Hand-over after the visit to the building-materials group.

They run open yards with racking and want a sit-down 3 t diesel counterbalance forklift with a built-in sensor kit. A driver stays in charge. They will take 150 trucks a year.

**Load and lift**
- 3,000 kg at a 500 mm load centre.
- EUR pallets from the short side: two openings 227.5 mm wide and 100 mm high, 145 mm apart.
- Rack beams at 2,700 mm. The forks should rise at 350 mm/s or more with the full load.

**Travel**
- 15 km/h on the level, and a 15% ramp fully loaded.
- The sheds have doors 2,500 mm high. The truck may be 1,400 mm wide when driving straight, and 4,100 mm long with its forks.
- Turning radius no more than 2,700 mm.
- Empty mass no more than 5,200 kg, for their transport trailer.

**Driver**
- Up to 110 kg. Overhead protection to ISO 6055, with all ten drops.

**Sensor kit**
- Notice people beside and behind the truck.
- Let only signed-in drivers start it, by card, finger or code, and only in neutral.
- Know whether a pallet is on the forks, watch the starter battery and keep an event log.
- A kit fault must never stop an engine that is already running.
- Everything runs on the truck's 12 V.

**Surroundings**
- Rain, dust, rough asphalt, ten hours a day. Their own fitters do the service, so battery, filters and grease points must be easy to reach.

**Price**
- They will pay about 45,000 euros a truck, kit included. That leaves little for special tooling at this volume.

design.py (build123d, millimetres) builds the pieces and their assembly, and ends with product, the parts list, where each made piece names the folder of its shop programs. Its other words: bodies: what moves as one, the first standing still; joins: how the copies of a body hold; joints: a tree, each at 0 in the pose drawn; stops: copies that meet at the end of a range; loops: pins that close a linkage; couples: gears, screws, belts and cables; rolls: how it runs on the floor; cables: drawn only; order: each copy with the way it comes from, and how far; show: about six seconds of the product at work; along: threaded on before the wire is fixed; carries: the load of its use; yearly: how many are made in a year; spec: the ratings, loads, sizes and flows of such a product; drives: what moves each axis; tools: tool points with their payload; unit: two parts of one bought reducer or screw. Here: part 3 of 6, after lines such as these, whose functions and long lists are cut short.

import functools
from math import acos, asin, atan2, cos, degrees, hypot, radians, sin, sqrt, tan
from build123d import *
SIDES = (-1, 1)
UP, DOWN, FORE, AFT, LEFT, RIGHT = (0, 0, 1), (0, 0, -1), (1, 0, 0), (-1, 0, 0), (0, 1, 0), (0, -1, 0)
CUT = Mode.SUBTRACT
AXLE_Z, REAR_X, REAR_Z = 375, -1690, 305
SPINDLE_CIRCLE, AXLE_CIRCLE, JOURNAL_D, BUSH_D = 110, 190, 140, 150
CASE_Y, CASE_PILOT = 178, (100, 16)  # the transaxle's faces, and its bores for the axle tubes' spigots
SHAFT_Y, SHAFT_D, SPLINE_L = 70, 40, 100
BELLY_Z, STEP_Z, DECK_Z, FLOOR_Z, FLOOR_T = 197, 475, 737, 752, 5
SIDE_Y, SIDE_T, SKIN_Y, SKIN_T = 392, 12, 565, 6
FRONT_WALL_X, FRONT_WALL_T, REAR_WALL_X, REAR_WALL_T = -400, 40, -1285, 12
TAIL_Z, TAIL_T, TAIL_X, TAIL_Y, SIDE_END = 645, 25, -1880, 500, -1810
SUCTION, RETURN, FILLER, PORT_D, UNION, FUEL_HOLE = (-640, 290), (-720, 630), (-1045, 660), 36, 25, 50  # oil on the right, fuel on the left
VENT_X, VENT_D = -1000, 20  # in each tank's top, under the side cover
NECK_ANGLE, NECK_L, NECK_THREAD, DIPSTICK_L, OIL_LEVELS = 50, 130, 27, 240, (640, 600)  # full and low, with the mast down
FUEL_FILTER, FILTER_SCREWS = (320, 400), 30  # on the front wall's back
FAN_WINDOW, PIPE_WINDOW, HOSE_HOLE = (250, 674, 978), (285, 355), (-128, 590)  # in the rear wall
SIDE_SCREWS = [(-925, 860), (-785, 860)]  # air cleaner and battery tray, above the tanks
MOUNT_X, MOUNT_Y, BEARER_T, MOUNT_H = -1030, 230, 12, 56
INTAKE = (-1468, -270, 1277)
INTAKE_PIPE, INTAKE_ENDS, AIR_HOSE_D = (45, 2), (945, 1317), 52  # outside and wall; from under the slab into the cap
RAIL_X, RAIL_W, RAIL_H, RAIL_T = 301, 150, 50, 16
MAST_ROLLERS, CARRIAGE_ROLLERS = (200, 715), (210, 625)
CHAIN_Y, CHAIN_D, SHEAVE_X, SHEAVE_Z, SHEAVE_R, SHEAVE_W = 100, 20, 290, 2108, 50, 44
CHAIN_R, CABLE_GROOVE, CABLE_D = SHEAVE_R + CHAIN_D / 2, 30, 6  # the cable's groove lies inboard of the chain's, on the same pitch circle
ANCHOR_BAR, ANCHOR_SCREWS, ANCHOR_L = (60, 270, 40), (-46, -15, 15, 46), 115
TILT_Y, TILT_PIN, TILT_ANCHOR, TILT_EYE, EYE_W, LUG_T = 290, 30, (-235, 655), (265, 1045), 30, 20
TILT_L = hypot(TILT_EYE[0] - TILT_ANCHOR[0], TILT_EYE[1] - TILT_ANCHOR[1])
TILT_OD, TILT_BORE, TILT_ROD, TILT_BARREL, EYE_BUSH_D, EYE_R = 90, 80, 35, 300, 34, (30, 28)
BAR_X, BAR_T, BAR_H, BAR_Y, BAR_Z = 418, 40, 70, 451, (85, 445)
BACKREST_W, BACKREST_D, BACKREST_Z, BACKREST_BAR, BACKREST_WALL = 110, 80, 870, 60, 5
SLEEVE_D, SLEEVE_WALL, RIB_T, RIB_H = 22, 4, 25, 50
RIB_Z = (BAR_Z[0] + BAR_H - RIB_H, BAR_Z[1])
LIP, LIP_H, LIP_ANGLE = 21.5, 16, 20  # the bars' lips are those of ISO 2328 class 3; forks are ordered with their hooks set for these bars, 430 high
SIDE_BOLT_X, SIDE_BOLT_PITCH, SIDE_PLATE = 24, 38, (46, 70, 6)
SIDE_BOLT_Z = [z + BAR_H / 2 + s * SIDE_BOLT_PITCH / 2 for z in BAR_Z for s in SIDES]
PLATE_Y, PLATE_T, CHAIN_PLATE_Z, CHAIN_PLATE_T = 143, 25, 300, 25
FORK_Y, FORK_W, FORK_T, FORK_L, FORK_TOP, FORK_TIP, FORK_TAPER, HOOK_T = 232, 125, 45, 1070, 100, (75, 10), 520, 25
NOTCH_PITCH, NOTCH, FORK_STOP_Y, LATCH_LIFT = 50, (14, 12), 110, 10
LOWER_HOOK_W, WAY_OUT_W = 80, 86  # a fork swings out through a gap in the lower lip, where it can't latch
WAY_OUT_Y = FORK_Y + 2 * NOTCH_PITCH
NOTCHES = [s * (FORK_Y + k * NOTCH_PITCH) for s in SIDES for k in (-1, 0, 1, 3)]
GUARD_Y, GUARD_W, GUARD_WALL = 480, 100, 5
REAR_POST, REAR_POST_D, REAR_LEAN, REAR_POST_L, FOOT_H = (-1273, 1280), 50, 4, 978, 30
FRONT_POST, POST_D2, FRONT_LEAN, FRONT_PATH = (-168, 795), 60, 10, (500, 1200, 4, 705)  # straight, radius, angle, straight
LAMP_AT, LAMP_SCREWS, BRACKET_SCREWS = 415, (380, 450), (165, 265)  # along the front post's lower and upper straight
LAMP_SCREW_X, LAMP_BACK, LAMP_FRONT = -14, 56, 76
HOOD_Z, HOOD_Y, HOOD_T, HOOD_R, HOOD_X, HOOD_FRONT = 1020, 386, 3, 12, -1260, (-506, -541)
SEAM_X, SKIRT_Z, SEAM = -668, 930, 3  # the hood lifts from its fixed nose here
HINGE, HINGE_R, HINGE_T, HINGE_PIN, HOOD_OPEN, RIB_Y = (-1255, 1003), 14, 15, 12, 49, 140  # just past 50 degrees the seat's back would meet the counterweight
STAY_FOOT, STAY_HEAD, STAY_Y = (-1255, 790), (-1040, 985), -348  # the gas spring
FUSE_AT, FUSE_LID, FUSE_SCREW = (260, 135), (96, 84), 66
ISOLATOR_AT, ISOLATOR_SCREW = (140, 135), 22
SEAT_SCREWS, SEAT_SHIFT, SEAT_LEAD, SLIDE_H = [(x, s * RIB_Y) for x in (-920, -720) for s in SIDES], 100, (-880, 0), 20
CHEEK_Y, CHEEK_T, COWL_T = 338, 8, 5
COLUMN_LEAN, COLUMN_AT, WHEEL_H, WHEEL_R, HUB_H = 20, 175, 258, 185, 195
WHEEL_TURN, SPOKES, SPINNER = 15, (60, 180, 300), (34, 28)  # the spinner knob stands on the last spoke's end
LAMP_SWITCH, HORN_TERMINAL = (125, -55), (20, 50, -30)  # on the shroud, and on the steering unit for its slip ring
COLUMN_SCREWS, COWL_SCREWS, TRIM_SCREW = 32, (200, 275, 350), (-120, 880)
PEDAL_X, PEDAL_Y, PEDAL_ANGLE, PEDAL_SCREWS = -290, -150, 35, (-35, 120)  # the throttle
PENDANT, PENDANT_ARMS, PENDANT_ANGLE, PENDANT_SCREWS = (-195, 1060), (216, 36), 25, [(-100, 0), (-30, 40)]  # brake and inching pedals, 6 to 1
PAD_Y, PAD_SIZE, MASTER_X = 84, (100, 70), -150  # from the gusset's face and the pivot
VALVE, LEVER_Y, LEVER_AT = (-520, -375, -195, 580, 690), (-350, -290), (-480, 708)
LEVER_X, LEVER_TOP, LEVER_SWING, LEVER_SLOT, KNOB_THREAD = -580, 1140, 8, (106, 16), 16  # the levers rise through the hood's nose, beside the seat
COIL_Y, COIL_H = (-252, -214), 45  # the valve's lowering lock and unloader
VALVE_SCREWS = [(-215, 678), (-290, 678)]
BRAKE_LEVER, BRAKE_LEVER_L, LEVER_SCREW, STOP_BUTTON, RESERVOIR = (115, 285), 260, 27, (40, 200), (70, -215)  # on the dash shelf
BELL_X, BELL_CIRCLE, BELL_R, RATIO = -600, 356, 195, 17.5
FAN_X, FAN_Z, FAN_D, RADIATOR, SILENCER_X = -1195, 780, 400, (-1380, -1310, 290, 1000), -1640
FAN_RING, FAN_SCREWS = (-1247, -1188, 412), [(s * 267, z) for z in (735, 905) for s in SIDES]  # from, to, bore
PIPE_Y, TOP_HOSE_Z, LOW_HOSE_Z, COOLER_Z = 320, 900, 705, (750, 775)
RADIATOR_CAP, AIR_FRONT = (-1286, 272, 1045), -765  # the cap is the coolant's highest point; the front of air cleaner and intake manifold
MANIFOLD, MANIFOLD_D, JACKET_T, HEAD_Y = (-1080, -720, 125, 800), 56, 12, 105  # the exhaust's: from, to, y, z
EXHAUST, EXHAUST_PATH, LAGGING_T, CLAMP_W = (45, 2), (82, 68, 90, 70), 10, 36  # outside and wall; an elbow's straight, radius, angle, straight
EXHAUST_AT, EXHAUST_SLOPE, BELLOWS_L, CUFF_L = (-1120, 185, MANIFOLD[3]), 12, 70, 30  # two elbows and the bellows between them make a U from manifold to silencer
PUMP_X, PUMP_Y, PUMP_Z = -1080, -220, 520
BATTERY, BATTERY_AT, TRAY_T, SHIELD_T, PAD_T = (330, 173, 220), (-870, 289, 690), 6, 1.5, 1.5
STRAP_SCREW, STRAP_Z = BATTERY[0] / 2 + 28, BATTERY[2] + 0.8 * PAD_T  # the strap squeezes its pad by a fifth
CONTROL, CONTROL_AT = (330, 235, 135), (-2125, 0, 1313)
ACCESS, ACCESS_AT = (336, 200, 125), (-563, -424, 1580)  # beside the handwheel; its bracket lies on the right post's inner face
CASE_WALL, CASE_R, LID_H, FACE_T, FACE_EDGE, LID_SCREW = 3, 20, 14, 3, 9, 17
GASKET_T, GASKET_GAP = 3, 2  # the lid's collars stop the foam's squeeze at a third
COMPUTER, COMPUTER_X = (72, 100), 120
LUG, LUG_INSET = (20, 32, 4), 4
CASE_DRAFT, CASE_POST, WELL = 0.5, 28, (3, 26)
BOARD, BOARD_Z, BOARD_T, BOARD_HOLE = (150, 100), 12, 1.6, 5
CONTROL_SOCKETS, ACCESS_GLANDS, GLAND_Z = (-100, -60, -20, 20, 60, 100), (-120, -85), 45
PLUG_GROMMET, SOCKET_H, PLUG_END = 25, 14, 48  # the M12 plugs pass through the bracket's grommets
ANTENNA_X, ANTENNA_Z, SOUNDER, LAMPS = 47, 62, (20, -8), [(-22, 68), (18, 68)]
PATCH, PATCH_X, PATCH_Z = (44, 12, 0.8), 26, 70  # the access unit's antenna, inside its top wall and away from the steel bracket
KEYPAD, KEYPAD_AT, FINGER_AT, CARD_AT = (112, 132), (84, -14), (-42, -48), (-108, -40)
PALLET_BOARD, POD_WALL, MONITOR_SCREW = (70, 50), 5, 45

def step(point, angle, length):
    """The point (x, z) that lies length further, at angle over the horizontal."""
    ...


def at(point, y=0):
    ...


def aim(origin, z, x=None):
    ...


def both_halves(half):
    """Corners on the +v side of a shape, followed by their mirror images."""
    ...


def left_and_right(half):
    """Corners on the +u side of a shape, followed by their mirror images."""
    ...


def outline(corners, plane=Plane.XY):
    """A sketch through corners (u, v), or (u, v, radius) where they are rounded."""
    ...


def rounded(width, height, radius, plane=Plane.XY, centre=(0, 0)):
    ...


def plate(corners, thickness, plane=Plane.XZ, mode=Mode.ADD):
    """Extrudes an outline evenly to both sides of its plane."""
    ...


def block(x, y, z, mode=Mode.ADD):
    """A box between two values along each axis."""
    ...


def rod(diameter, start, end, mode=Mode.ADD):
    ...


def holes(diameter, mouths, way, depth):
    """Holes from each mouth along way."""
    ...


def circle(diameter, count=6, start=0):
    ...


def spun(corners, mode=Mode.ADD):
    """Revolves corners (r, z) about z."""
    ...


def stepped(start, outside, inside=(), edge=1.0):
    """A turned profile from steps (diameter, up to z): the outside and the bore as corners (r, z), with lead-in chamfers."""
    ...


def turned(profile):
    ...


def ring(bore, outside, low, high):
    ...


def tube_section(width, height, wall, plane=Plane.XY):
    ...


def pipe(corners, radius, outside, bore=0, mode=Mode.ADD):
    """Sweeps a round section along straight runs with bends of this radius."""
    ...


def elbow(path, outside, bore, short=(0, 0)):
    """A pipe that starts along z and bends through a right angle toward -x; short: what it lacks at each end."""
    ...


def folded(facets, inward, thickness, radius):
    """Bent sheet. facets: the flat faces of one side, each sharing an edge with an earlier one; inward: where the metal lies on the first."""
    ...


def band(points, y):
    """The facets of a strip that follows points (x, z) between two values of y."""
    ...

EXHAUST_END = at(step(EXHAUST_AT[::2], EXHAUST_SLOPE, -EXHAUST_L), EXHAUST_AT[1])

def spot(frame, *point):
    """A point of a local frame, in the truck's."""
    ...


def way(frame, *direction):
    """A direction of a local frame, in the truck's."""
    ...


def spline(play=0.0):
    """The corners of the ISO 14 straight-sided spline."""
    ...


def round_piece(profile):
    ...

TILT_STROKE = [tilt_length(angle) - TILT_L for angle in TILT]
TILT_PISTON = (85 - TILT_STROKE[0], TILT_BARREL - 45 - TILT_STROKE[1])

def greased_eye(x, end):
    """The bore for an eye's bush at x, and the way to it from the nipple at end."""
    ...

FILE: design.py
def make_tilt_rod():
    with BuildPart() as part:
        rod(TILT_BORE - 0.1, (TILT_PISTON[0], 0, 0), (TILT_PISTON[1], 0, 0))
        rod(TILT_ROD, (TILT_PISTON[0], 0, 0), (TILT_L - 100, 0, 0))
        rod(44, (TILT_BARREL - TILT_STROKE[0] + 5, 0, 0), (TILT_L - 150, 0, 0))
        rod(52, (TILT_L - 150, 0, 0), (TILT_L - 85, 0, 0))
        plate(both_halves([(TILT_L - 90, 20), (TILT_L + EYE_R[1], EYE_R[1], 20)]), EYE_W)
        greased_eye(TILT_L, TILT_L + EYE_R[1])
    return part.part


def make_chain_anchor():
    with BuildPart() as part:
        block((-15, 15), (-14, 14), (0, 22))
        rod(20, (0, 0, 0), (0, 0, -ANCHOR_L))
    return part.part

# ---------------------------------------------------------------- carriage

def bar_section(up):
    """Corners (x, z) of a fork bar about its middle. Its lip stands up (1) or down (-1) at the front, with a sloping back."""
    front, edge = BAR_T / 2, BAR_H / 2
    corners = [(-front, -edge), (front, -edge), (front, edge), (front - LIP, edge), (front - LIP - LIP_H * tan(radians(LIP_ANGLE)), edge - LIP_H), (-front, edge - LIP_H)]
    return [(x, up * z) for x, z in corners]


def fork_bar(up):
    with BuildPart() as part:
        plate(bar_section(up), 2 * BAR_Y)
        for s in SIDES:
            holes(12, [(SIDE_BOLT_X - BAR_T / 2, s * BAR_Y, k * SIDE_BOLT_PITCH / 2) for k in SIDES], (0, -s, 0), 36)
    return part.part


def make_lower_bar():
    with BuildPart() as part:
        add(fork_bar(-1))
        for s in SIDES:
            block((-BAR_T, BAR_T), (s * WAY_OUT_Y - WAY_OUT_W / 2, s * WAY_OUT_Y + WAY_OUT_W / 2), (-BAR_H, LIP_H - BAR_H / 2), CUT)
    return part.part


def make_upper_bar():
    with BuildPart() as part:
        add(fork_bar(1))
        for y in NOTCHES:  # the forks latch in these
            block((-BAR_T, BAR_T), (y - NOTCH[0] / 2, y + NOTCH[0] / 2), (BAR_H / 2 - NOTCH[1], BAR_H), CUT)
        holes(10, [(BAR_T / 2 - LIP / 2, s * FORK_STOP_Y, BAR_H / 2) for s in SIDES], DOWN, 26)
    return part.part


def make_bar_rib():
    """Backs a fork bar between the hooks' lips.."""
    with BuildPart() as part:
        block((-RIB_T / 2, RIB_T / 2), (-BAR_Y, BAR_Y), (-RIB_H / 2, RIB_H / 2))
    return part.part


def make_roller_plate():
    """Notched round both ribs, it stands between the fork bars and props the upper one. Its welds are 12 fillets all round.."""
    back, front, (low, high) = BAR_X - RIB_T, BAR_X + BAR_T - 5, RIB_Z
    lip = high + RIB_H + 0.5
    notches = [(back, low), (back, low + RIB_H), (front, low + RIB_H), (front, high), (back, high), (back, lip), (back + 10, lip), (back + 10, lip + 15)]
    with BuildPart() as part:
        plate([(RAIL_X - 55, CARRIAGE_ROLLERS[0] - 55, 30), *notches, (RAIL_X + 50, CARRIAGE_ROLLERS[1] + 50, 30), (RAIL_X - 55, CARRIAGE_ROLLERS[1] + 50, 30)], PLATE_T)
        holes(30.5, [(RAIL_X, -PLATE_T / 2, z) for z in CARRIAGE_ROLLERS], (0, 1, 0), PLATE_T)
    return part.part


def make_chain_plate():
    with BuildPart() as part:
        block((-42, 40), (-PLATE_Y, PLATE_Y), (0, CHAIN_PLATE_T))
        holes(22, [(0, s * CHAIN_Y, 0) for s in SIDES], (0, 0, 1), CHAIN_PLATE_T)
        holes(16, [(0, CABLE_GROOVE - CHAIN_Y, 0)], UP, CHAIN_PLATE_T)  # a gland here takes the pull of the pallet sensor's cable
    return part.part


def make_backrest_post():
    with BuildPart() as part:
        extrude(tube_section(BACKREST_D, BACKREST_W, BACKREST_WALL, Plane.XY.offset(BAR_Z[0])), BACKREST_Z - BACKREST_BAR - BAR_Z[0])
        holes(SLEEVE_D, [(SIDE_BOLT_X - BACKREST_D / 2, -BACKREST_W / 2, z) for z in SIDE_BOLT_Z], (0, 1, 0), BACKREST_W)
    return part.part


def make_post_sleeve():
    """Takes a side bolt's clamp through the hollow post.."""
    return ring(SLEEVE_D - 2 * SLEEVE_WALL, SLEEVE_D, 0, BACKREST_W)


def make_side_plate():
    """Under each pair of side bolts."""
    with BuildPart() as part:
        extrude(rounded(*SIDE_PLATE[:2], 3), SIDE_PLATE[2])
        with GridLocations(1, SIDE_BOLT_PITCH, 1, 2):
            Hole(13.5 / 2)
    return part.part


PALLET_SCREW_Y = 80


def make_backrest_bar():
    with BuildPart() as part:
        extrude(tube_section(BACKREST_D, BACKREST_BAR, BACKREST_WALL), BAR_Y + BACKREST_W - 3, both=True)
        holes(5, [(-15, -BACKREST_BAR / 2, s * PALLET_SCREW_Y) for s in SIDES], (0, 1, 0), BACKREST_WALL)
    return part.part


def make_backrest_end():
    with BuildPart() as part:
        extrude(rounded(BACKREST_D, BACKREST_BAR, 2 * BACKREST_WALL), 3)
    return part.part


def make_fork():
    """Blade, shank and both hooks, from the middle of the bars' front face on the floor."""
    top, under, back, tip, heel = BAR_Z[1] + BAR_H, BAR_Z[0] - 2, -BAR_T - 10, FORK_T + FORK_L, FORK_TOP - FORK_T
    reach = LIP_H - 2
    throat, slope = -LIP - 0.5, reach * tan(radians(LIP_ANGLE))
    with BuildPart() as part:
        plate([(tip, FORK_TOP), (FORK_T, FORK_TOP, 12), (FORK_T, top + HOOK_T, 6), (back, top + HOOK_T, 6), (back, top - reach), (throat - slope, top - reach), (throat, top), (0, top),
               (0, heel, 8), (FORK_T + 120, heel), (tip, FORK_TOP - FORK_TIP[1])], FORK_W)
        plate([(10, heel), (10, under), (throat - 1, under), (throat - 1 - slope, under + reach), (back, under + reach), (back, heel, 15)], LOWER_HOOK_W)
        plate(both_halves([(-100, FORK_W / 2), (tip - FORK_TAPER, FORK_W / 2), (tip, FORK_TIP[0] / 2)]), 1400, Plane.XY, Mode.INTERSECT)
        holes(16, [(-LIP / 2, 0, top + HOOK_T)], (0, 0, -1), HOOK_T)
    return part.part


def make_latch():
    with BuildPart() as part:
        spun([(5.05, -20), (8, -20), (8, 0), (11, 0), (11, 6), (3.05, 6), (3.05, 0), (5.05, 0)])
    return part.part


def make_latch_pin():
    with BuildPart() as part:
        spun([(0, -HOOK_T - 8), (4, -HOOK_T - 8), (5, -HOOK_T - 7), (5, -LATCH_LIFT), (3, -LATCH_LIFT), (3, 6), (6, 6), (6, 10), (10, 10), (10, 18, 3), (0, 18)])
    return part.part


# ---------------------------------------------------------------- engine bay: bought units

def crank_line(x, y=0, z=0):
    return x, y, AXLE_Z + z


def bell_screws(x):
    return [crank_line(x, y, z) for y, z in circle(BELL_CIRCLE, 4, 45)]


def along_crank(corners, mode=Mode.ADD):
    """Revolves corners (x, r) about the crankshaft's axis."""
    revolve(outline(corners, Plane.XY.offset(AXLE_Z)), Axis(crank_line(0), (1, 0, 0)), mode=mode)


def make_transaxle():
    with BuildPart() as part:
        rod(290, crank_line(0, -130), crank_line(0, 130))
        rod(235, crank_line(0, -CASE_Y), crank_line(0, CASE_Y))
        extrude(rounded(280, 300, 50, Plane.YZ.offset(-70), (0, AXLE_Z + 5)), -390)
        block((-370, -170), (-85, 85), (AXLE_Z, AXLE_Z + 180))  # shift valve
        along_crank([(-450, 0), (-450, 130), (-520, 160), (BELL_X + 15, 160), (BELL_X + 15, BELL_R), (BELL_X, BELL_R), (BELL_X, 0)])
        along_crank([(BELL_X, 0), (BELL_X, 148), (-500, 148), (-470, 20.05), (-130, 20.05), (-130, 0)], CUT)
        rod(264, crank_line(0, -100), crank_line(0, 100), CUT)
        rod(80.1, crank_line(0, -CASE_Y), crank_line(0, CASE_Y), CUT)
        holes(13.5, bell_screws(BELL_X), (1, 0, 0), 15)
        for s in SIDES:
            rod(110.1, crank_line(0, s * 109.95), crank_line(0, s * 135.05), CUT)  # the carrier's bearings
            holes(CASE_PILOT[0], [crank_line(0, s * CASE_Y)], (0, -s, 0), CASE_PILOT[1])
            holes(16, [crank_line(x, s * CASE_Y, z) for x, z in circle(AXLE_CIRCLE)], (0, -s, 0), 32)
    return part.part


def make_converter_shaft():
    """Torque converter, gearbox shaft and bevel pinion."""
    with BuildPart() as part:
        along_crank([(BELL_X, 0), (BELL_X, 70), (BELL_X + 15, 138, 25), (-510, 138, 35), (-490, 20), (-126, 20), (-126, 26), (-75, 15), (-75, 0)])
        extrude(outline(spline(), Plane(crank_line(BELL_X), (0, 1, 0), (1, 0, 0))), 18, dir=(-1, 0, 0))
    return part.part


def make_differential_gear():
    """One half of the crown wheel and differential, with the hub that takes a half shaft; z runs outward from the truck's middle."""
    end = CASE_Y - CASE_PILOT[1] - 2
    with BuildPart() as part:
        spun([(0, 0.5), (62, 0.5), (62, 16), (75, 16), (126, 27), (126, 48), (62, 48), (62, 99), (40, 99), (40, 110), (55, 110), (55, 135), (40, 135), (40, end), (0, end)])
        extrude(outline(spline(0.05), Plane.XY.offset(SHAFT_Y - 2)), end, dir=(0, 0, 1), mode=CUT)
    return part.part


MOUNT_TOP = BELLY_Z + BEARER_T + MOUNT_H


def manifold_outlet(outside, end, mode=Mode.ADD):
    """The bend from the exhaust manifold's back to the left, as far as y = end."""
    (back, _, y, z), x = MANIFOLD, EXHAUST_AT[0]
    pipe([(back + 5, y, z), (x, y, z), (x, end, z)], 34, outside, mode=mode)


def make_engine():
    front, back = BELL_X - 70, PUMP_X - 40
    with BuildPart() as part:
        along_crank([(BELL_X, 0), (BELL_X, BELL_R), (BELL_X - 40, BELL_R), (front, 150), (front, 0)])  # flywheel housing
        extrude(outline(left_and_right([(95, 232, 20), (110, 330), (150, 340), (150, 450, 30), (100, 530), (100, 760), (HEAD_Y, 765), (HEAD_Y, 865), (90, 870), (80, 945, 25)]), Plane.YZ.offset(front)), front - back, dir=(-1, 0, 0))
        extrude(outline([(150, 300, 30), (150, 560), (60, 680, 30), (-200, 720, 40), (-290, 580, 30), (-290, 450, 30), (-150, 300, 30)], Plane.YZ.offset(PUMP_X)), 40, dir=(-1, 0, 0))  # timing case
        block((MOUNT_X - 40, MOUNT_X + 40), (-MOUNT_Y - 30, MOUNT_Y + 30), (MOUNT_TOP, MOUNT_TOP + 15))  # feet
        block((PUMP_X, -850), (-195, -100), (625, 700))  # injection pump
        rod(70, (-1060, -135, 840), (AIR_FRONT, -135, 840))  # intake manifold
        rod(MANIFOLD_D, *((x, *MANIFOLD[2:]) for x in MANIFOLD[:2]))  # exhaust manifold
        manifold_outlet(EXHAUST[0], EXHAUST_AT[1] - 1)
        holes(EXHAUST[0] - 8, [EXHAUST_AT], RIGHT, 24)
        rod(95, (BELL_X - 30, 190, 400), (-850, 190, 400))  # starter
        rod(115, (-990, 165, 600), (back, 165, 600))  # alternator
        rod(90, (-800, -120, 480), (-800, -235, 480))  # oil filter
        rod(50, (-800, 0, 940), (-800, 0, 965))  # oil cap
        rod(80, (back, 0, FAN_Z), (FAN_X - 10, 0, FAN_Z))  # water pump and fan hub
        with Locations(aim((FAN_X, 0, FAN_Z), FORE, LEFT)), PolarLocations(FAN_D / 2 - 87, 7):
            Box(168, 70, 3, rotation=(25, 0, 0))
        along_crank([(BELL_X, 0), (BELL_X, 152), (BELL_X - 42, 152), (BELL_X - 42, 30.05), (back, 30.05), (back, 0)], CUT)
        holes(12, bell_screws(BELL_X), (-1, 0, 0), 28)
        holes(13.5, [(MOUNT_X, s * MOUNT_Y, MOUNT_TOP) for s in SIDES], (0, 0, 1), 15)
        holes(10, [(PUMP_X, PUMP_Y + s * 53, PUMP_Z) for s in SIDES], (-1, 0, 0), 24)
    return part.part


def make_manifold_jacket():
    """Keeps the exhaust's heat from the battery."""
    back, front, y, z = MANIFOLD
    with BuildPart() as part:
        rod(MANIFOLD_D + 2 * JACKET_T, (back, y, z), (front + JACKET_T, y, z))
        manifold_outlet(EXHAUST[0] + 2 * LAGGING_T, EXHAUST_AT[1] - CLAMP_W / 2 - 1)
        rod(MANIFOLD_D, (back, y, z), (front, y, z), CUT)
        manifold_outlet(EXHAUST[0], EXHAUST_AT[1], CUT)
        block((FAN_X, front + JACKET_T), (0, HEAD_Y), (z - 50, z + 50), CUT)
    return part.part


def make_exhaust_elbow():
    outside, wall = EXHAUST
    return elbow(EXHAUST_PATH, outside, outside - 2 * wall)


def make_exhaust_lagging():
    return elbow(EXHAUST_PATH, EXHAUST[0] + 2 * LAGGING_T, EXHAUST[0], (CLAMP_W / 2 + 1, CUFF_L + 1))


def make_exhaust_bellows():
    """Lets the engine shake on its mounts. Its slit cuffs are clamped on both elbows."""
    r, half = EXHAUST[0] / 2, BELLOWS_L / 2
    with BuildPart() as part:
        spun(both_halves([(r + 4, half), (r, half), (r, half + CUFF_L), (r + 6, half + CUFF_L), (r + 6, half + 4), (r + 14, half + 4, 4)]))
    return part.part


def make_exhaust_clamp():
    r = EXHAUST[0] / 2
    with BuildPart() as part:
        add(ring(2 * r, 2 * r + 3, -CLAMP_W / 2, CLAMP_W / 2))
        block((-12, 12), (r + 0.5, r + 18), (-CLAMP_W / 2, CLAMP_W / 2))  # lugs and screw
    return part.part


def make_crankshaft():
    back = PUMP_X - 40.5
    with BuildPart() as part:
        along_crank([(BELL_X - 0.5, 0), (BELL_X - 0.5, 148), (BELL_X - 41.5, 148), (BELL_X - 41.5, 30), (back, 30), (back, 70), (back - 35, 70), (back - 35, 0)])
        extrude(outline(spline(0.05), Plane(crank_line(BELL_X), (0, 1, 0), (1, 0, 0))), 20, dir=(-1, 0, 0), mode=CUT)
    return part.part


def make_engine_mount():
    with BuildPart() as part:
        rod(75, (0, 0, 0), (0, 0, MOUNT_H))
        holes(12, [(0, 0, 0)], (0, 0, 1), 20)
        holes(12, [(0, 0, MOUNT_H)], (0, 0, -1), 20)
    return part.part


def make_gear_pump():
    with BuildPart() as part:
        extrude(rounded(132, 70, 20, Plane.YZ), 15)
        extrude(rounded(80, 124, 30, Plane.YZ), 130)
        holes(11, [(0, s * 53, 0) for s in SIDES], (1, 0, 0), 15)
    return part.part


def make_radiator():
    """A cross-flow core between two tanks, with a collar that closes on the rear wall. The oil cooler lies in the right tank.
    From the left one's top a flat neck rises between counterweight and rear wall to the cap."""
    (back, front, wide, top), (half, sill, lintel) = RADIATOR, FAN_WINDOW
    low, middle = TAIL_Z + TAIL_T, (back + front) / 2
    with BuildPart() as part:
        block((back + 8, front - 8), (-half, half), (low, top))
        block((front - 8, REAR_WALL_X), (-half - 4, half + 4), (low, lintel + 4))
        block((front - 8, REAR_WALL_X), (-half, half), (sill, lintel), CUT)
        for s in SIDES:
            block((back, front), (s * half, s * wide), (low, top))
        x, y, z = RADIATOR_CAP
        block((front - 10, front + 2), (y - 17, y + 17), (top - 24, top))
        block((front + 1, REAR_WALL_X - 3), (y - 17, y + 17), (top - 24, z - 8))
        rod(36, (x, y, z - 18), RADIATOR_CAP)
        rod(44, RADIATOR_CAP, (x, y, z + 15))
        for diameter, s, z in ((30, 1, TOP_HOSE_Z), (30, -1, LOW_HOSE_Z), *((16, -1, z) for z in COOLER_Z)):  # elbows for the hoses
            rod(diameter + 2, (middle, s * wide, z), (middle, s * (PIPE_Y + diameter / 2 + 2), z))
            rod(diameter, (middle, s * PIPE_Y, z), (front, s * PIPE_Y, z))
        holes(10, [(middle, s * 170, low) for s in SIDES], (0, 0, 1), 20)
    return part.part


def fan_duct(wall):
    """From the rear wall's window to the ring round the fan, wall beyond its inside."""
    (half, sill, lintel), (start, end, bore) = FAN_WINDOW, FAN_RING
    size = bore + 2 * wall
    ring_at = lambda x: rounded(size, size, size / 2 - 1, Plane.YZ.offset(x), (0, FAN_Z))
    with BuildPart() as part:
        loft([rounded(2 * (half + wall), lintel - sill + 2 * wall, 20 + wall, Plane.YZ.offset(REAR_WALL_X + REAR_WALL_T), (0, (sill + lintel) / 2)), ring_at(start), ring_at(end)], ruled=True)
    return part.part


def fan_shroud(low, high):
    """The shroud is split, to go round the fan."""
    wall, (half, sill, lintel) = REAR_WALL_X + REAR_WALL_T, FAN_WINDOW
    with BuildPart() as part:
        add(fan_duct(4))
        block((wall, wall + 4), (-half - 32, half + 32), (sill + 20, lintel - 20))
        add(fan_duct(0), mode=CUT)
        holes(6.6, [(wall, y, z) for y, z in FAN_SCREWS], FORE, 4)
        block((wall, 0), (-400, 400), (low, high), Mode.INTERSECT)
    return part.part


def make_lower_fan_shroud():
    return fan_shroud(0, FAN_Z - 0.2)


def make_upper_fan_shroud():
    return fan_shroud(FAN_Z + 0.2, HOOD_Z)


def make_silencer():
    """Flat, to lie under the radiator's air. Its tail pipe ends outside the counterweight, and blows down."""
    with BuildPart() as part:
        extrude(rounded(200, 100, 45, Plane.XZ, (0, 56)), 230, both=True)
        with BuildLine(Plane.XZ.offset(195)) as line:
            FilletPolyline((-50, 56), (-110, 56), (-170, 100), (-410, 100), (-445, 45), radius=50)
        with BuildSketch(Plane(line.line @ 0, z_dir=AFT)):
            Circle(22.5)
            Circle(20.5, mode=CUT)
        sweep(path=line.line)
        x, y, z = Vector(EXHAUST_END) - (SILENCER_X, 1, TAIL_Z + TAIL_T)
        pipe([(90, y - 80, z), (x, y - 80, z), (x, y, z)], 50, EXHAUST[0], EXHAUST[0] - 2 * EXHAUST[1])  # inlet
        for s in SIDES:
            block((-25, 25), (s * 155, s * 185), (0, 20))
        holes(10, [(0, s * 170, 0) for s in SIDES], (0, 0, 1), 20)
    return part.part


def make_air_cleaner():
    """On the right frame side's inner face; y runs inward."""
    (back, z), (front, _) = SIDE_SCREWS
    with BuildPart() as part:
        rod(140, (back - 70, 100, z + 80), (AIR_FRONT, 100, z + 80))
        block((back + 20, front - 20), (0, 60), (z - 14, z + 55))
        block((back - 14, front + 14), (0, TRAY_T), (z - 14, z + 14))
        holes(9, [at(point) for point in SIDE_SCREWS], LEFT, TRAY_T)
    return part.part


def make_fuse_box():
    """Behind the hood's front panel; its lid looks through the window into the footwell."""
    with BuildPart() as part:
        block((-55, 0), (-56, 56), (-50, 50))
        block((-12, 0), (-FUSE_SCREW - 9, FUSE_SCREW + 9), (-12, 12))
        extrude(rounded(FUSE_LID[0], FUSE_LID[1], 4, Plane.YZ), 12)
        holes(5, [(0, s * FUSE_SCREW, 0) for s in SIDES], AFT, 12)
    return part.part


def make_isolator():
    """Behind the hood's front panel; its key stands in the footwell."""
    with BuildPart() as part:
        extrude(rounded(62, 50, 6), -40)
        rod(24, (0, 0, 0), (0, 0, 16))
        block((-3, 3), (-11, 11), (16, 40))
        holes(5, [(s * ISOLATOR_SCREW, 0, 0) for s in SIDES], DOWN, 12)
    return part.part


def make_fuel_filter():
    """On the front wall's back: head, element and water bowl with its tap."""
    with BuildPart() as part:
        block((-8, 0), (-FILTER_SCREWS - 12, FILTER_SCREWS + 12), (-15, 37))
        block((-90, 0), (-40, 40), (-15, 12))
        with Locations((-50, 0, -15)):
            add(round_piece(stepped(-150, [(16, -135), (70, -95), (80, 0)])))
        holes(9, [(0, s * FILTER_SCREWS, 25) for s in SIDES], AFT, 8)
    return part.part


def make_intake_cap():
    """Air enters under the brim, between four ribs, and turns down into the neck."""
    bore, seat = INTAKE_PIPE[0] / 2 - 0.6, INTAKE_ENDS[1] - INTAKE[2]
    with BuildPart() as part:
        spun([(bore, -50), (24.5, -50), (25.7, -46), (25.7, 12), (38, 12), (38, 62), (26, 72), (20.5, 72), (20.5, seat), (bore, seat)])
        spun([(57, 60), (48, 100, 25), (0, 100), (0, 96), (44.8, 96, 21), (53, 60)])
        for angle in (45, 135, 225, 315):
            plate([(30, 61), (54.5, 61), (48, 83), (30, 97)], 4, Plane.XZ.rotated((0, 0, angle)))
    return part.part


def make_intake_pipe():
    """Runs from the cap through shell and slab; the air hose is clipped on its lower end."""
    (outside, wall), (low, high) = INTAKE_PIPE, INTAKE_ENDS
    return ring(outside - 2 * wall, outside, 0, high - low)


def tank_fitting(length):
    """Screws into a frame side, with a bonded seal under its shoulder."""
    with BuildPart() as part:
        block((-UNION, UNION), (-UNION, UNION), (0, length))
        rod(PORT_D, (0, 0, 0), (0, 0, -SIDE_T))
        rod(29, (0, 0, length - 10), (0, 0, -SIDE_T), CUT)
    return part.part


def make_tank_union():
    return tank_fitting(54)


def make_return_filter():
    with BuildPart() as part:
        add(tank_fitting(90))
        rod(96, (0, UNION, 64), (0, 175, 64))
    return part.part


NECK = Pos(0, 0, -SIDE_T / 2) * Rot(-NECK_ANGLE, 0, 0)  # in the filler's port, z up the neck


def make_filler_neck():
    """Slants, so that the dipstick passes through the port into the oil."""
    with BuildPart() as part:
        spun([(0, -SIDE_T), (PORT_D / 2, -SIDE_T), (PORT_D / 2, 0), (38, 0), (38, 34, 5), (0, 34)])
        rod(36, spot(NECK, 0, 0, 32), spot(NECK, 0, 0, NECK_L))
        spun([(0, -SIDE_T), (14.5, -SIDE_T), (14.5, 0), (18, 4), (34, 4), (34, 30), (0, 30)], CUT)
        rod(24, spot(NECK, 0, 0, 32), spot(NECK, 0, 0, NECK_L), CUT)
        holes(NECK_THREAD, [spot(NECK, 0, 0, NECK_L)], way(NECK, *DOWN), 14)
    return part.part


def make_dipstick():
    """The filler's sealed cap. Two grooves in its stick mark full and low."""
    with BuildPart() as part:
        spun([(0, -DIPSTICK_L), (2.5, -DIPSTICK_L), (2.5, -12), (NECK_THREAD / 2, -12), (NECK_THREAD / 2, 0), (22, 0), (22, 20, 4), (0, 20)])
        for level in OIL_LEVELS:
            z = (level - FILLER[1]) / sin(radians(NECK_ANGLE)) - NECK_L
            add(ring(4, 6, z - 0.5, z + 0.5), mode=CUT)
    return part.part


def tank_vent(diameter, height, bore):
    """Screws into a tank's top; air passes up its bore and out under its cap."""
    with BuildPart() as part:
        spun([(0, -10), (VENT_D / 2, -10), (VENT_D / 2, 0), (13, 0), (13, 20), (diameter / 2, 20), (diameter / 2, height, 5), (0, height)])
        extrude(outline(circle(31.2)), 8, dir=UP)
        holes(bore, [(0, 0, -10)], UP, 28)
        holes(0.75 * bore, [(-13, 0, 13)], FORE, 26)
    return part.part


def screw_plug(d, corners):
    with BuildPart() as part:
        spun([(0, -SIDE_T), (d / 2, -SIDE_T), (d / 2, 0), (d / 2 + 3, 0), (d / 2 + 3, 5), (0, 5)])
        extrude(outline(circle(corners)), 16, dir=UP)
    return part.part


def make_tank_plug():
    return screw_plug(PORT_D, 27.7)


def make_drain_plug():
    return screw_plug(16, 19.6)


def make_fuel_filler():
    """An elbow whose mouth looks up, just under the tank's top."""
    r, out, high = FUEL_HOLE / 2 - 0.2, 30, DECK_Z - FILLER[1] - 22
    with BuildPart() as part:
        rod(2 * r, (0, 0, -SKIN_T), (0, 0, out + r + 1))
        rod(2 * r + 12, (0, 0, 0), (0, 0, 3))
        rod(2 * r - 1, (0, 0, out), (0, high, out))
        rod(2 * r - 6, (0, 0, -SKIN_T), (0, 0, out + r - 2), CUT)
        rod(2 * r - 7, (0, 0, out), (0, high, out), CUT)
        rod(2 * r + 8, (0, high, out), (0, high + 18, out))  # cap
    return part.part


def make_battery():
    length, width, height = BATTERY
    with BuildPart() as part:
        extrude(rounded(length, width, 8), height)
        for s in SIDES:
            rod(18, (s * 125, -55, height), (s * 125, -55, height + 18))
    return part.part


def make_battery_strap():
    """Wide in the middle, where it carries the battery monitor."""
    end = BATTERY[0] / 2 + 4
    facets = band([(-end - 40, 0), (-end, 0), (-end, STRAP_Z), (end, STRAP_Z), (end, 0), (end + 40, 0)], (-15, 15))
    facets[2] = [(x, y, STRAP_Z) for x, y in both_halves([(-end, 15), (-75, 15), (-55, 32), (55, 32), (75, 15), (end, 15)])]
    with BuildPart() as part:
        add(folded(facets, UP, 3, 3))
        holes(6.6, [(s * STRAP_SCREW, 0, 0) for s in SIDES], UP, 3)
        holes(3, [(s * MONITOR_SCREW, 0, STRAP_Z) for s in SIDES], UP, 3)
    return part.part


def make_strap_pad():
    with BuildPart() as part:
        extrude(rounded(BATTERY[0] - 30, 30, 3), PAD_T)
    return part.part


def make_control_valve():
    back, right, left, low, high = VALVE
    wall = FRONT_WALL_X - FRONT_WALL_T
    with BuildPart() as part:
        block((back, wall), (right, left), (low, high))
        for y in LEVER_Y:
            block((LEVER_AT[0] - 14, LEVER_AT[0] + 14), (y - 14, y + 14), (high, LEVER_AT[1] + 12))
            block((LEVER_AT[0] - 14, LEVER_AT[0] + 14), (y - 6.1, y + 6.1), (high + 2, LEVER_AT[1] + 12), CUT)
            rod(8, at(LEVER_AT, y - 10), at(LEVER_AT, y + 10))
        holes(11, [(back, y, z) for y, z in VALVE_SCREWS], (1, 0, 0), wall - back)
        for y in COIL_Y:
            rod(36, (LEVER_AT[0], y, high), (LEVER_AT[0], y, high + COIL_H))
    return part.part


def make_valve_lever():
    """Cranked back under the floor's edge."""
    x, top = LEVER_X - LEVER_AT[0], LEVER_TOP - LEVER_AT[1]
    with BuildPart() as part:
        rod(24, (0, -6, 0), (0, 6, 0))
        pipe([(0, 0, 0), (x, 0, 0), (x, 0, top - KNOB_THREAD)], 30, 11.8)
        rod(10, (x, 0, top - KNOB_THREAD), (x, 0, top))
        holes(8.1, [(0, -6, 0)], (0, 1, 0), 12)
    return part.part


def make_lever_knob():
    with BuildPart() as part:
        spun([(0, 0), (9, 0), (17, 22, 12), (17, 38, 8), (0, 38)])
        holes(10, [(0, 0, 0)], UP, KNOB_THREAD + 2)
    return part.part


# ---------------------------------------------------------------- driver's place: bought units

def make_seat():
    with BuildPart() as part:
        plate([(-945, HOOD_Z + 45), (-830, HOOD_Z), (-560, HOOD_Z), (-530, 1130), (-880, 1135), (-915, 1375), (-965, 1370)], 470)  # pan and back shell
        plate(left_and_right([(236, HOOD_Z), (236, 1320, 60), (140, 1400, 60)]), 3000, Plane.YZ, Mode.INTERSECT)
        with BuildPart() as cushion:
            plate([(-890, 1110), (-525, 1110), (-515, 1205), (-700, 1200), (-890, 1180)], 450)
            fillet(cushion.edges().filter_by(lambda e: e.center().Z > 1120), 30)
        with BuildPart() as backrest:
            plate([(-905, 1150), (-815, 1150), (-865, 1385), (-935, 1385)], 300)
            fillet(backrest.edges().group_by(Axis.Z)[-1], 25)
        for s in SIDES:
            with BuildPart() as bolster:
                plate([(-900, 1160), (-780, 1175), (-800, 1280), (-855, 1365), (-925, 1350)], 85, Plane.XZ.offset(s * 180))
                fillet(bolster.edges(), 24)
        block((-1000, -500), (-250, 250), (HOOD_Z, HOOD_Z + 4), CUT)
        block((-1000, -500), (-RIB_Y - 15.1, RIB_Y + 15.1), (HOOD_Z, HOOD_Z + SLIDE_H), CUT)
    return part.part


def make_seat_slides():
    with BuildPart() as part:
        for s in SIDES:
            block((-950, SEAM_X - 5), (s * RIB_Y - 15, s * RIB_Y + 15), (0, SLIDE_H))
        block((SEAT_LEAD[0] - 20, SEAT_LEAD[0] + 20), (-RIB_Y, RIB_Y), (8, SLIDE_H - 1))  # carries the seat switch's plug
        holes(8, [(x, y, 0) for x, y in SEAT_SCREWS], UP, 12)
    return part.part


def stay_length(angle):
    x, z = STAY_HEAD[0] - HINGE[0], STAY_HEAD[1] - HINGE[1]
    head = step(HINGE, degrees(atan2(z, x)) + angle, hypot(x, z))
    return hypot(head[0] - STAY_FOOT[0], head[1] - STAY_FOOT[1])


STAY_L, STAY_STROKE = stay_length(0), stay_length(HOOD_OPEN) - stay_length(0)
STAY_ANGLE = degrees(atan2(STAY_HEAD[1] - STAY_FOOT[1], STAY_HEAD[0] - STAY_FOOT[0]))


def stay_eye(x, neck):
    plate(both_halves([(x + neck, 6), (x - 13 * neck / abs(neck), 13, 10)]), 15)
    holes(HINGE_PIN + 0.1, [(x, -8, 0)], LEFT, 16)


def make_gas_spring_rod():
    with BuildPart() as part:
        rod(10, (20, 0, 0), (80 + STAY_STROKE, 0, 0))
        rod(18.9, (80 + STAY_STROKE, 0, 0), (90 + STAY_STROKE, 0, 0))
        stay_eye(0, 28)
    return part.part


def make_gas_spring_tube():
    with BuildPart() as part:
        rod(22, (55, 0, 0), (STAY_L - 42, 0, 0))
        stay_eye(STAY_L, -44)
        rod(19, (80, 0, 0), (STAY_L - 50, 0, 0), CUT)
        rod(10.1, (55, 0, 0), (80, 0, 0), CUT)
    return part.part


def make_hinge_screw():
    with BuildPart() as part:
        turned(stepped(-15, [(10, 0), (HINGE_PIN - 0.03, 16), (18, 25)], edge=0.3))
        socket(6, 25, 5)
    return part.part


def make_steering_unit():
    with BuildPart() as part:
        extrude(rounded(90, 100, 10, Plane.XY.offset(-COWL_T)), -130)
        rod(46, (0, 0, -COWL_T), (0, 0, HUB_H - 12))
        rod(22.1, (0, 0, -60), (0, 0, HUB_H), CUT)
        rod(34, (0, 0, -60), (0, 0, -49.5), CUT)
        holes(10, [(k * COLUMN_SCREWS, s * COLUMN_SCREWS, -COWL_T) for k in SIDES for s in SIDES], (0, 0, -1), 22)
    return part.part


def make_steering_shaft():
    with BuildPart() as part:
        spun([(0, -59.8), (16, -59.8), (16, -49.7), (11, -49.7), (11, HUB_H - 10), (6, HUB_H - 10), (6, HUB_H + 34), (0, HUB_H + 34)])
        extrude(outline(circle(19), Plane.XY.offset(HUB_H - 10)), 26, dir=(0, 0, 1))
        holes(4, [(0, 0, HUB_H + 34)], DOWN, HUB_H + 34 - HORN_TERMINAL[2])  # the horn button's lead runs down to the slip ring
    return part.part


def spinner_knob():
    across, height = SPINNER
    with BuildPart() as part:
        spun([(0, 0), (8, 0), (8, 12), (across / 2, height - 8), (across / 2, height, 5), (0, height)])
    return part.part


def make_horn_button():
    """Snaps into the handwheel's hub, over its nut."""
    with BuildPart() as part:
        spun([(14, -10), (16.9, -10), (17.3, -8), (16.9, -8), (16.9, 0), (24, 0), (22, 11, 6), (0, 13), (0, 6), (14, 6)])
    return part.part


def make_handwheel():
    with BuildPart() as part:
        with BuildSketch(Plane.XZ), Locations((WHEEL_R, WHEEL_H)):
            Circle(10)
        revolve(axis=Axis.Z)
        spun([(0, HUB_H - 10), (30, HUB_H - 10), (46, HUB_H + 22, 8), (24, HUB_H + 34), (17, HUB_H + 34), (17, HUB_H + 18), (0, HUB_H + 18)])
        spoke = [(25, HUB_H + 2), (WHEEL_R, WHEEL_H - 6), (WHEEL_R, WHEEL_H + 4), (25, HUB_H + 17)]
        for angle in SPOKES:
            plate(spoke, 14, Plane.XZ.rotated((0, 0, angle)))
        with Locations(Rot(0, 0, SPOKES[-1]) * Pos(WHEEL_R, 0, WHEEL_H)):
            add(spinner_knob())
        extrude(outline(circle(19.1), Plane.XY.offset(HUB_H - 10)), 28, dir=(0, 0, 1), mode=CUT)
    return part.part


def hinge_post(x, height):
    """A clevis with its pin, for a pedal or lever 16 wide."""
    block((x - 13, x + 13), (-17, 17), (0, height + 11))
    block((x - 13, x + 13), (-8.1, 8.1), (8, height + 11), CUT)
    rod(8, (x, -12, height), (x, 12, height))


PEDAL_PIVOT = 26


def make_pedal_base():
    with BuildPart() as part:
        block((-50, 135), (-30, 30), (0, 8))
        hinge_post(0, PEDAL_PIVOT)
        rod(40, (65, 0, 0), (65, 0, 22))
        holes(6, [(x, 0, 0) for x in PEDAL_SCREWS], UP, 8)
        holes(8, [(65, 12, 0)], UP, 4)
    return part.part


def make_pedal():
    with BuildPart() as part:
        rod(24, (0, -8, 0), (0, 8, 0))
        block((0, 60), (-8, 8), (-6, 10))
        extrude(rounded(135, 70, 12, Plane.XY.offset(2), (100, 0)), 10)
        with Locations((100, 0, 12)), GridLocations(18, 1, 6, 1):
            Box(7, 60, 5)
        holes(8.1, [(0, -8, 0)], (0, 1, 0), 16)
    return part.part

def pendant_base():
    """About a hanging pedal's pivot, on the gusset's face; the pedal's short arm swings inside it."""
    with BuildPart() as part:
        block((-115, 18), (0, 12), (-14, 54))
        block((-42, 18), (0, 38), (-14, 54))
        block((-36, 18), (13.9, 26.1), (-14, 48), CUT)
        rod(12, (0, 0, 0), (0, 38, 0))
        holes(8, [at(point) for point in PENDANT_SCREWS], LEFT, 14)
    return part.part


def make_brake_unit():
    with BuildPart() as part:
        add(pendant_base())
        rod(34, (-42, 21, PENDANT_ARMS[1]), (MASTER_X, 21, PENDANT_ARMS[1]))  # master cylinder
    return part.part


def make_inching_unit():
    with BuildPart() as part:
        add(pendant_base())
        block((-85, -42), (12, 36), (10, 50))  # sender
    return part.part


def make_hanging_pedal():
    (long, short), (width, height) = PENDANT_ARMS, PAD_SIZE
    with BuildPart() as part:
        plate([(13, 0), (7, short + 7, 6), (-7, short + 7, 6), (-13, 0), (-10, -long - 14), (10, -long - 14)], 12, Plane.XZ.offset(-20))
        rod(20, (0, 20, -long), (0, PAD_Y + width / 4, -long))
        extrude(rounded(width, height, 10, Plane.YZ.offset(-8), (PAD_Y, -long)), -12)
        with Locations((-20, PAD_Y, -long)), GridLocations(1, 16, 1, 6):
            Box(5, 7, height - 10)
        holes(12.1, [(0, 0, 0)], LEFT, 40)
    return part.part


def make_reservoir():
    return panel_part(46, 16, 40, 60, 3, COWL_T)


def make_stop_button():
    with BuildPart() as part:
        spun([(0, -45), (11, -45), (11, 0), (15, 0), (15, 8), (9, 8), (9, 18), (20, 18), (20, 30, 8), (0, 30)])
    return part.part


def make_lever_base():
    with BuildPart() as part:
        block((-22, 22), (-LEVER_SCREW - 10, LEVER_SCREW + 10), (0, 6))
        hinge_post(0, PEDAL_PIVOT)
        holes(9, [(0, s * LEVER_SCREW, 0) for s in SIDES], (0, 0, 1), 6)
    return part.part


def make_parking_lever():
    with BuildPart() as part:
        rod(24, (0, -8, 0), (0, 8, 0))
        block((-10, 10), (-8, 8), (0, BRAKE_LEVER_L - 100))
        rod(30, (0, 0, BRAKE_LEVER_L - 110), (0, 0, BRAKE_LEVER_L))
        holes(8.1, [(0, -8, 0)], (0, 1, 0), 16)
    return part.part


def grommet(hole, panel):
    r = hole / 2
    with BuildPart() as part:
        spun([(r - 3, 2), (r + 3, 2), (r + 3, 0), (r, 0), (r, -panel), (r + 1.5, -panel), (r, -panel - 2), (r - 3, -panel - 2)])
    return part.part


def make_key_switch():
    with BuildPart() as part:
        spun([(0, -45), (11, -45), (11, 0), (16, 0), (14, 5), (0, 5)])
        block((-10, 10), (-1.5, 1.5), (5, 20))
    return part.part


def make_instruments():
    with BuildPart() as part:
        extrude(rounded(88, 122, 6), 8)
        block((-37.8, 37.8), (-54.8, 54.8), (-35, 0))
    return part.part


def make_horn():
    with BuildPart() as part:
        block((-76, 76), (-12, 12), (-8, 0))
        spun([(0, -45), (30, -45), (54, -15), (54, 0), (0, 0)])
        holes(6, [(s * 66, 0, 0) for s in SIDES], (0, 0, -1), 8)
    return part.part


LAMP_X = POST_D2 / 2 + 4


def make_lamp_body():
    """About the post's outer face: x forward, y outward, z up the post."""
    with BuildPart() as part:
        block((LAMP_BACK, LAMP_FRONT), (-15, 47), (-52, 52))
        block((LAMP_SCREW_X - 10, LAMP_SCREW_X + 10), (0, 4), (-48, 48))
        block((LAMP_SCREW_X, LAMP_BACK), (0, 4), (-20, 20))
        holes(5.5, [(LAMP_SCREW_X, 0, z - LAMP_AT) for z in LAMP_SCREWS], (0, 1, 0), 4)
    return part.part


def make_lamp_lens():
    with BuildPart() as part:
        extrude(rounded(62, 104, 5, Plane.YZ.offset(LAMP_FRONT), (16, 0)), 7)
    return part.part


def make_post_plug():
    with BuildPart() as part:
        extrude(rounded(REAR_POST_D, GUARD_W, 2 * GUARD_WALL), 4)
        extrude(rounded(REAR_POST_D - 2 * GUARD_WALL, GUARD_W - 2 * GUARD_WALL, GUARD_WALL), -12)
    return part.part


# ---------------------------------------------------------------- sensor kit

def corners_of(size, inset):
    return [(k * (size[0] / 2 - inset), s * (size[1] / 2 - inset)) for k in SIDES for s in SIDES]


def lug_holes(size):
    return [(k * (size[0] / 2 + LUG[0] / 2), s * (size[1] / 2 - LUG_INSET - LUG[1] / 2)) for k in SIDES for s in SIDES]


def rim_height(size):
    return size[2] - LID_H - GASKET_GAP


def room(size, low, high, wall=CASE_WALL, post=LID_SCREW + 6):
    """Cuts the inside of a lid, gasket or printed case, and leaves the corner posts."""
    x, y = size[0] / 2 - wall, size[1] / 2 - wall
    px, py = size[0] / 2 - post, size[1] / 2 - post
    quarter = [(x, py), (px, py, 6), (px, y)]
    extrude(outline(both_halves(left_and_right(quarter)), Plane.XY.offset(low)), high - low, dir=(0, 0, 1), mode=CUT)


def board_bosses(places):
    with Locations(*[(x, y, CASE_WALL) for x, y in places]):
        Cone(3.2, 3, BOARD_Z - CASE_WALL, align=(Align.CENTER, Align.CENTER, Align.MIN))
    holes(2.2, [(x, y, BOARD_Z) for x, y in places], (0, 0, -1), BOARD_Z - CASE_WALL)


def case_room(size):
    """The inside of a moulded case, between its corner posts."""
    (x, y), (px, py) = ([side / 2 - inset for side in size[:2]] for inset in (CASE_WALL, CASE_POST))
    with BuildPart() as part:
        mouth = outline(both_halves(left_and_right([(x, py, 4), (px, py, 6), (px, y, 4)])), Plane.XY.offset(rim_height(size)))
        extrude(mouth, rim_height(size) - CASE_WALL, dir=(0, 0, -1), taper=CASE_DRAFT)
        fillet(part.edges().group_by(Axis.Z)[0], 1.5)
    return part.part


def on_wall(size, place, z, out):
    """A frame on a moulded case's drafted wall, z outward. out: which wall; place: along it."""
    lean = (rim_height(size) - z) * tan(radians(CASE_DRAFT))
    point = [side * (length / 2 - lean) if side else place for side, length in zip(out[:2], size)]
    return aim((*point, z), (*out[:2], -tan(radians(CASE_DRAFT))), (abs(out[1]), abs(out[0]), 0))


def moulded_case(size, bosses):
    """An open case with four lugs. Its corner posts are cored from the back, and each has a boss for a lid screw."""
    width, height, rim_z = *size[:2], rim_height(size)
    near, far = WELL
    with BuildPart() as well:
        extrude(outline([(near, near, CASE_R - near), (far, near, 3), (far, far, 4), (near, far, 3)]), rim_z - CASE_WALL, taper=CASE_DRAFT)
    with BuildPart() as part:
        extrude(rounded(width, height, CASE_R, Plane.XY.offset(rim_z)), -rim_z, taper=CASE_DRAFT)
        for x, y in lug_holes(size):
            extrude(rounded(LUG[0] + 24, LUG[1], 4, Plane.XY.offset(LUG[2]), (x * (1 - 12 / abs(x)), y)), -LUG[2], taper=2)
        add(case_room(size), mode=CUT)
        with Locations(*[Pos(x, y) * Rot(0, 0, turn) for (x, y), turn in zip(corners_of(size, 0), (0, 270, 90, 180))]):
            add(well.part, mode=CUT)
        with Locations(*[(x, y, rim_z - CASE_WALL) for x, y in corners_of(size, LID_SCREW)]):
            Cone(3.7, 4, 17, align=(Align.CENTER, Align.CENTER, Align.MAX))
        holes(3.2, [(x, y, rim_z) for x, y in corners_of(size, LID_SCREW)], (0, 0, -1), 17)
        holes(6.6, [(x, y, 0) for x, y in lug_holes(size)], (0, 0, 1), LUG[2])
        board_bosses(bosses)
    return part.part


def wall_holes(diameter, frames):
    for frame in frames:
        holes(diameter, [frame.position], way(frame, *DOWN), CASE_WALL + 0.1)


RELAY_AT, SWITCH_Z = (-118, 30), 60
COMPUTER_SCREWS = [(COMPUTER_X + x, y) for x, y in corners_of(COMPUTER, BOARD_HOLE)]
CONTROL_BOSSES, ACCESS_BOSSES = [*corners_of(BOARD, BOARD_HOLE), *COMPUTER_SCREWS], [*corners_of(BOARD, BOARD_HOLE), RELAY_AT]
CONTROL_PORTS, ACCESS_PORTS = ([on_wall(size, x, GLAND_Z, RIGHT) for x in places] for size, places in ((CONTROL, CONTROL_SOCKETS), (ACCESS, ACCESS_GLANDS)))
ANTENNA_PORTS = [on_wall(CONTROL, s * ANTENNA_X, ANTENNA_Z, LEFT) for s in SIDES]
SWITCH_PORT = on_wall(ACCESS, 0, SWITCH_Z, FORE)
PATCH_SEAT = on_wall(ACCESS, PATCH_X, PATCH_Z, LEFT) * Pos(0, 0, -CASE_WALL)


def make_control_case():
    with BuildPart() as part:
        add(moulded_case(CONTROL, CONTROL_BOSSES))
        wall_holes(16.5, CONTROL_PORTS)
        wall_holes(6.5, ANTENNA_PORTS)
    return part.part


def access_moulding():
    with BuildPart() as part:
        add(moulded_case(ACCESS, ACCESS_BOSSES))
        block((ACCESS[0] / 2 - 2 * CASE_WALL, ACCESS[0] / 2), (-9.6, 9.6), (SWITCH_Z - 6.5, SWITCH_Z + 6.5), CUT)
    return part.part


def make_access_case():
    with BuildPart() as part:
        add(access_moulding())
        wall_holes(16.5, ACCESS_PORTS)
    return part.part


def gasket(size, radius):
    with BuildPart() as part:
        extrude(rounded(size[0] - 0.4, size[1] - 0.4, radius), GASKET_T)
        room(size, 0, GASKET_T, CASE_WALL + 1.5, CASE_POST - 1)
        holes(9.6, [(x, y, 0) for x, y in corners_of(size, LID_SCREW)], (0, 0, 1), GASKET_T)
    return part.part


def under_lid(size, depth):
    """Ribs that keep a lid flat on its gasket, and a collar at each screw."""
    a, b = size[0] / 2, size[1] / 2
    for s in SIDES:
        block((32 - a, a - 32), (s * (b - 12), s * (b - 6)), (-depth, LID_H - FACE_T))
        block((s * (a - 12), s * (a - 6)), (32 - b, b - 32), (-depth, LID_H - FACE_T))
    for x, y in corners_of(size, LID_SCREW):
        rod(9, (x, y, 0), (x, y, -GASKET_GAP))
    holes(4.6, [(x, y, -GASKET_GAP) for x, y in corners_of(size, LID_SCREW)], UP, LID_H + GASKET_GAP)


def lid(size):
    """A frame with a recess for the face."""
    width, height = size[:2]
    with BuildPart() as part:
        extrude(rounded(width, height, CASE_R), LID_H)
        fillet(part.edges().group_by(Axis.Z)[-1], 6)
        extrude(rounded(width - 2 * FACE_EDGE + 0.6, height - 2 * FACE_EDGE + 0.6, 8.3, Plane.XY.offset(LID_H)), -FACE_T, mode=CUT)
        room(size, 0, LID_H, FACE_EDGE + 6)
        under_lid(size, 14)
    return part.part


def face_plate(size):
    with BuildPart() as part:
        extrude(rounded(size[0] - 2 * FACE_EDGE, size[1] - 2 * FACE_EDGE, 8), -FACE_T)
        holes(4.8, [(x, y, 0) for x, y in corners_of(size, LID_SCREW)], (0, 0, -1), FACE_T)
    return part.part


def make_control_gasket():
    return gasket(CONTROL, CASE_R)


def make_access_gasket():
    return gasket(ACCESS, CASE_R)


def make_control_lid():
    return lid(CONTROL)


def make_access_lid():
    return lid(ACCESS)


def make_control_face():
    with BuildPart() as part:
        add(face_plate(CONTROL))
        holes(50.2, [(*SOUNDER, 0)], (0, 0, -1), FACE_T)
        holes(12.2, [(x, y, 0) for x, y in LAMPS], (0, 0, -1), FACE_T)
    return part.part


def make_access_face():
    with BuildPart() as part:
        add(face_plate(ACCESS))
        extrude(rounded(KEYPAD[0] - 19.8, KEYPAD[1] - 19.8, 3, centre=KEYPAD_AT), -FACE_T, mode=CUT)
        holes(40.2, [(*FINGER_AT, 0)], (0, 0, -1), FACE_T)
    return part.part


def board(size):
    with BuildPart() as part:
        extrude(rounded(*size, 2), BOARD_T)
        holes(3.2, [(x, y, 0) for x, y in corners_of(size, BOARD_HOLE)], (0, 0, 1), BOARD_T)
    return part.part


def make_control_board():
    return board(BOARD)


def make_access_board():
    return board(BOARD)


def make_node_board():
    """Reads the pallet sensor's heads, or the battery.."""
    return board(PALLET_BOARD)


def make_computer():
    """Finds people and obstacles in the lidar's points.."""
    with BuildPart() as part:
        add(board(COMPUTER))
        block((-26, 26), (-22, 38), (BOARD_T, 8))
        with Locations((0, 8, 16)), GridLocations(7, 1, 8, 1):
            Box(2, 60, 16)
        block((-20, 20), (-50, -28), (BOARD_T, 15))  # network, supply and serial sockets
    return part.part


def make_keypad():
    with BuildPart() as part:
        extrude(rounded(*KEYPAD, 6), 3)
        extrude(rounded(KEYPAD[0] - 20, KEYPAD[1] - 20, 3), -12)
        with Locations((0, 0, 3)), GridLocations(33, 30, 3, 4):
            Box(22, 20, 6)
    return part.part


def panel_part(collar, height, body, depth, edge, panel=FACE_T):
    """A round part that snaps into a panel's hole."""
    barb = [(body / 2, -panel - 4), (body / 2 + 0.5, -panel - 0.1), (body / 2, -panel - 0.1)]
    with BuildPart() as part:
        spun([(0, -depth), (body / 2, -depth), *barb, (body / 2, 0), (collar / 2, 0), (collar / 2, height, edge), (0, height)])
    return part.part


def make_fingerprint_reader():
    with BuildPart() as part:
        add(panel_part(64, 5, 40, 18, 2))
        holes(34, [(0, 0, 5)], (0, 0, -1), 2)
    return part.part


def make_sounder():
    return panel_part(86, 26, 50, 22, 20)


def make_pilot_lamp():
    return panel_part(17, 6, 12, 20, 4)


def make_card_reader():
    with BuildPart() as part:
        block((-30, 30), (-22, 22), (-6, 0))
    return part.part


def make_access_antenna():
    with BuildPart() as part:
        extrude(rounded(*PATCH[:2], 1), -PATCH[2])
    return part.part


def make_key_relay():
    with BuildPart() as part:
        block((-14, 14), (-42, -10), (0, 28))
        block((-8, 8), (-10, 7), (0, 2))
        holes(3.2, [(0, 0, 0)], (0, 0, 1), 2)
    return part.part


def make_rocker_switch():
    with BuildPart() as part:
        block((-10.5, 10.5), (-7.5, 7.5), (0, 2))
        block((-9.5, 9.5), (-6.35, 6.35), (-11, 0))
        block((-3.9, 3.9), (-2.4, 2.4), (-17, -11))
        plate([(-8, 2), (8, 2), (8, 5), (-8, 3)], 10)
    return part.part


def make_antenna_socket():
    with BuildPart() as part:
        extrude(outline(circle(26)), 16, dir=(0, 0, 1))
        rod(6.35, (0, 0, 0), (0, 0, -12))
    return part.part


def make_antenna():
    with BuildPart() as part:
        spun([(0, 16), (6, 16), (6, 90, 3), (0, 90)])
    return part.part


def make_gland():
    with BuildPart() as part:
        spun([(4.5, -8), (8, -8), (8, 0), (7.6, 0), (7.6, 5.5), (10.6, 5.5), (10.6, 20), (7.6, 25), (4.5, 25)])
        extrude(outline(circle(21.9)), 3.5, dir=(0, 0, 1))
        holes(9, [(0, 0, -8)], (0, 0, 1), 33)
    return part.part


def make_panel_socket():
    with BuildPart() as part:
        spun([(0, -8), (8, -8), (8, 0), (6, 0), (6, SOCKET_H), (0, SOCKET_H)])
        extrude(outline(circle(21.9)), 3.5, dir=UP)
    return part.part


def make_cable_plug():
    with BuildPart() as part:
        spun([(6, 5), (7.5, 5), (7.5, PLUG_END - 14), (5, PLUG_END), (3.6, PLUG_END), (3.6, SOCKET_H), (6, SOCKET_H)])
    return part.part


def nut(thread, flats, height):
    with BuildPart() as part:
        extrude(outline(circle(flats / cos(radians(30)))), height, dir=(0, 0, 1))
        Hole(thread / 2)
    return part.part
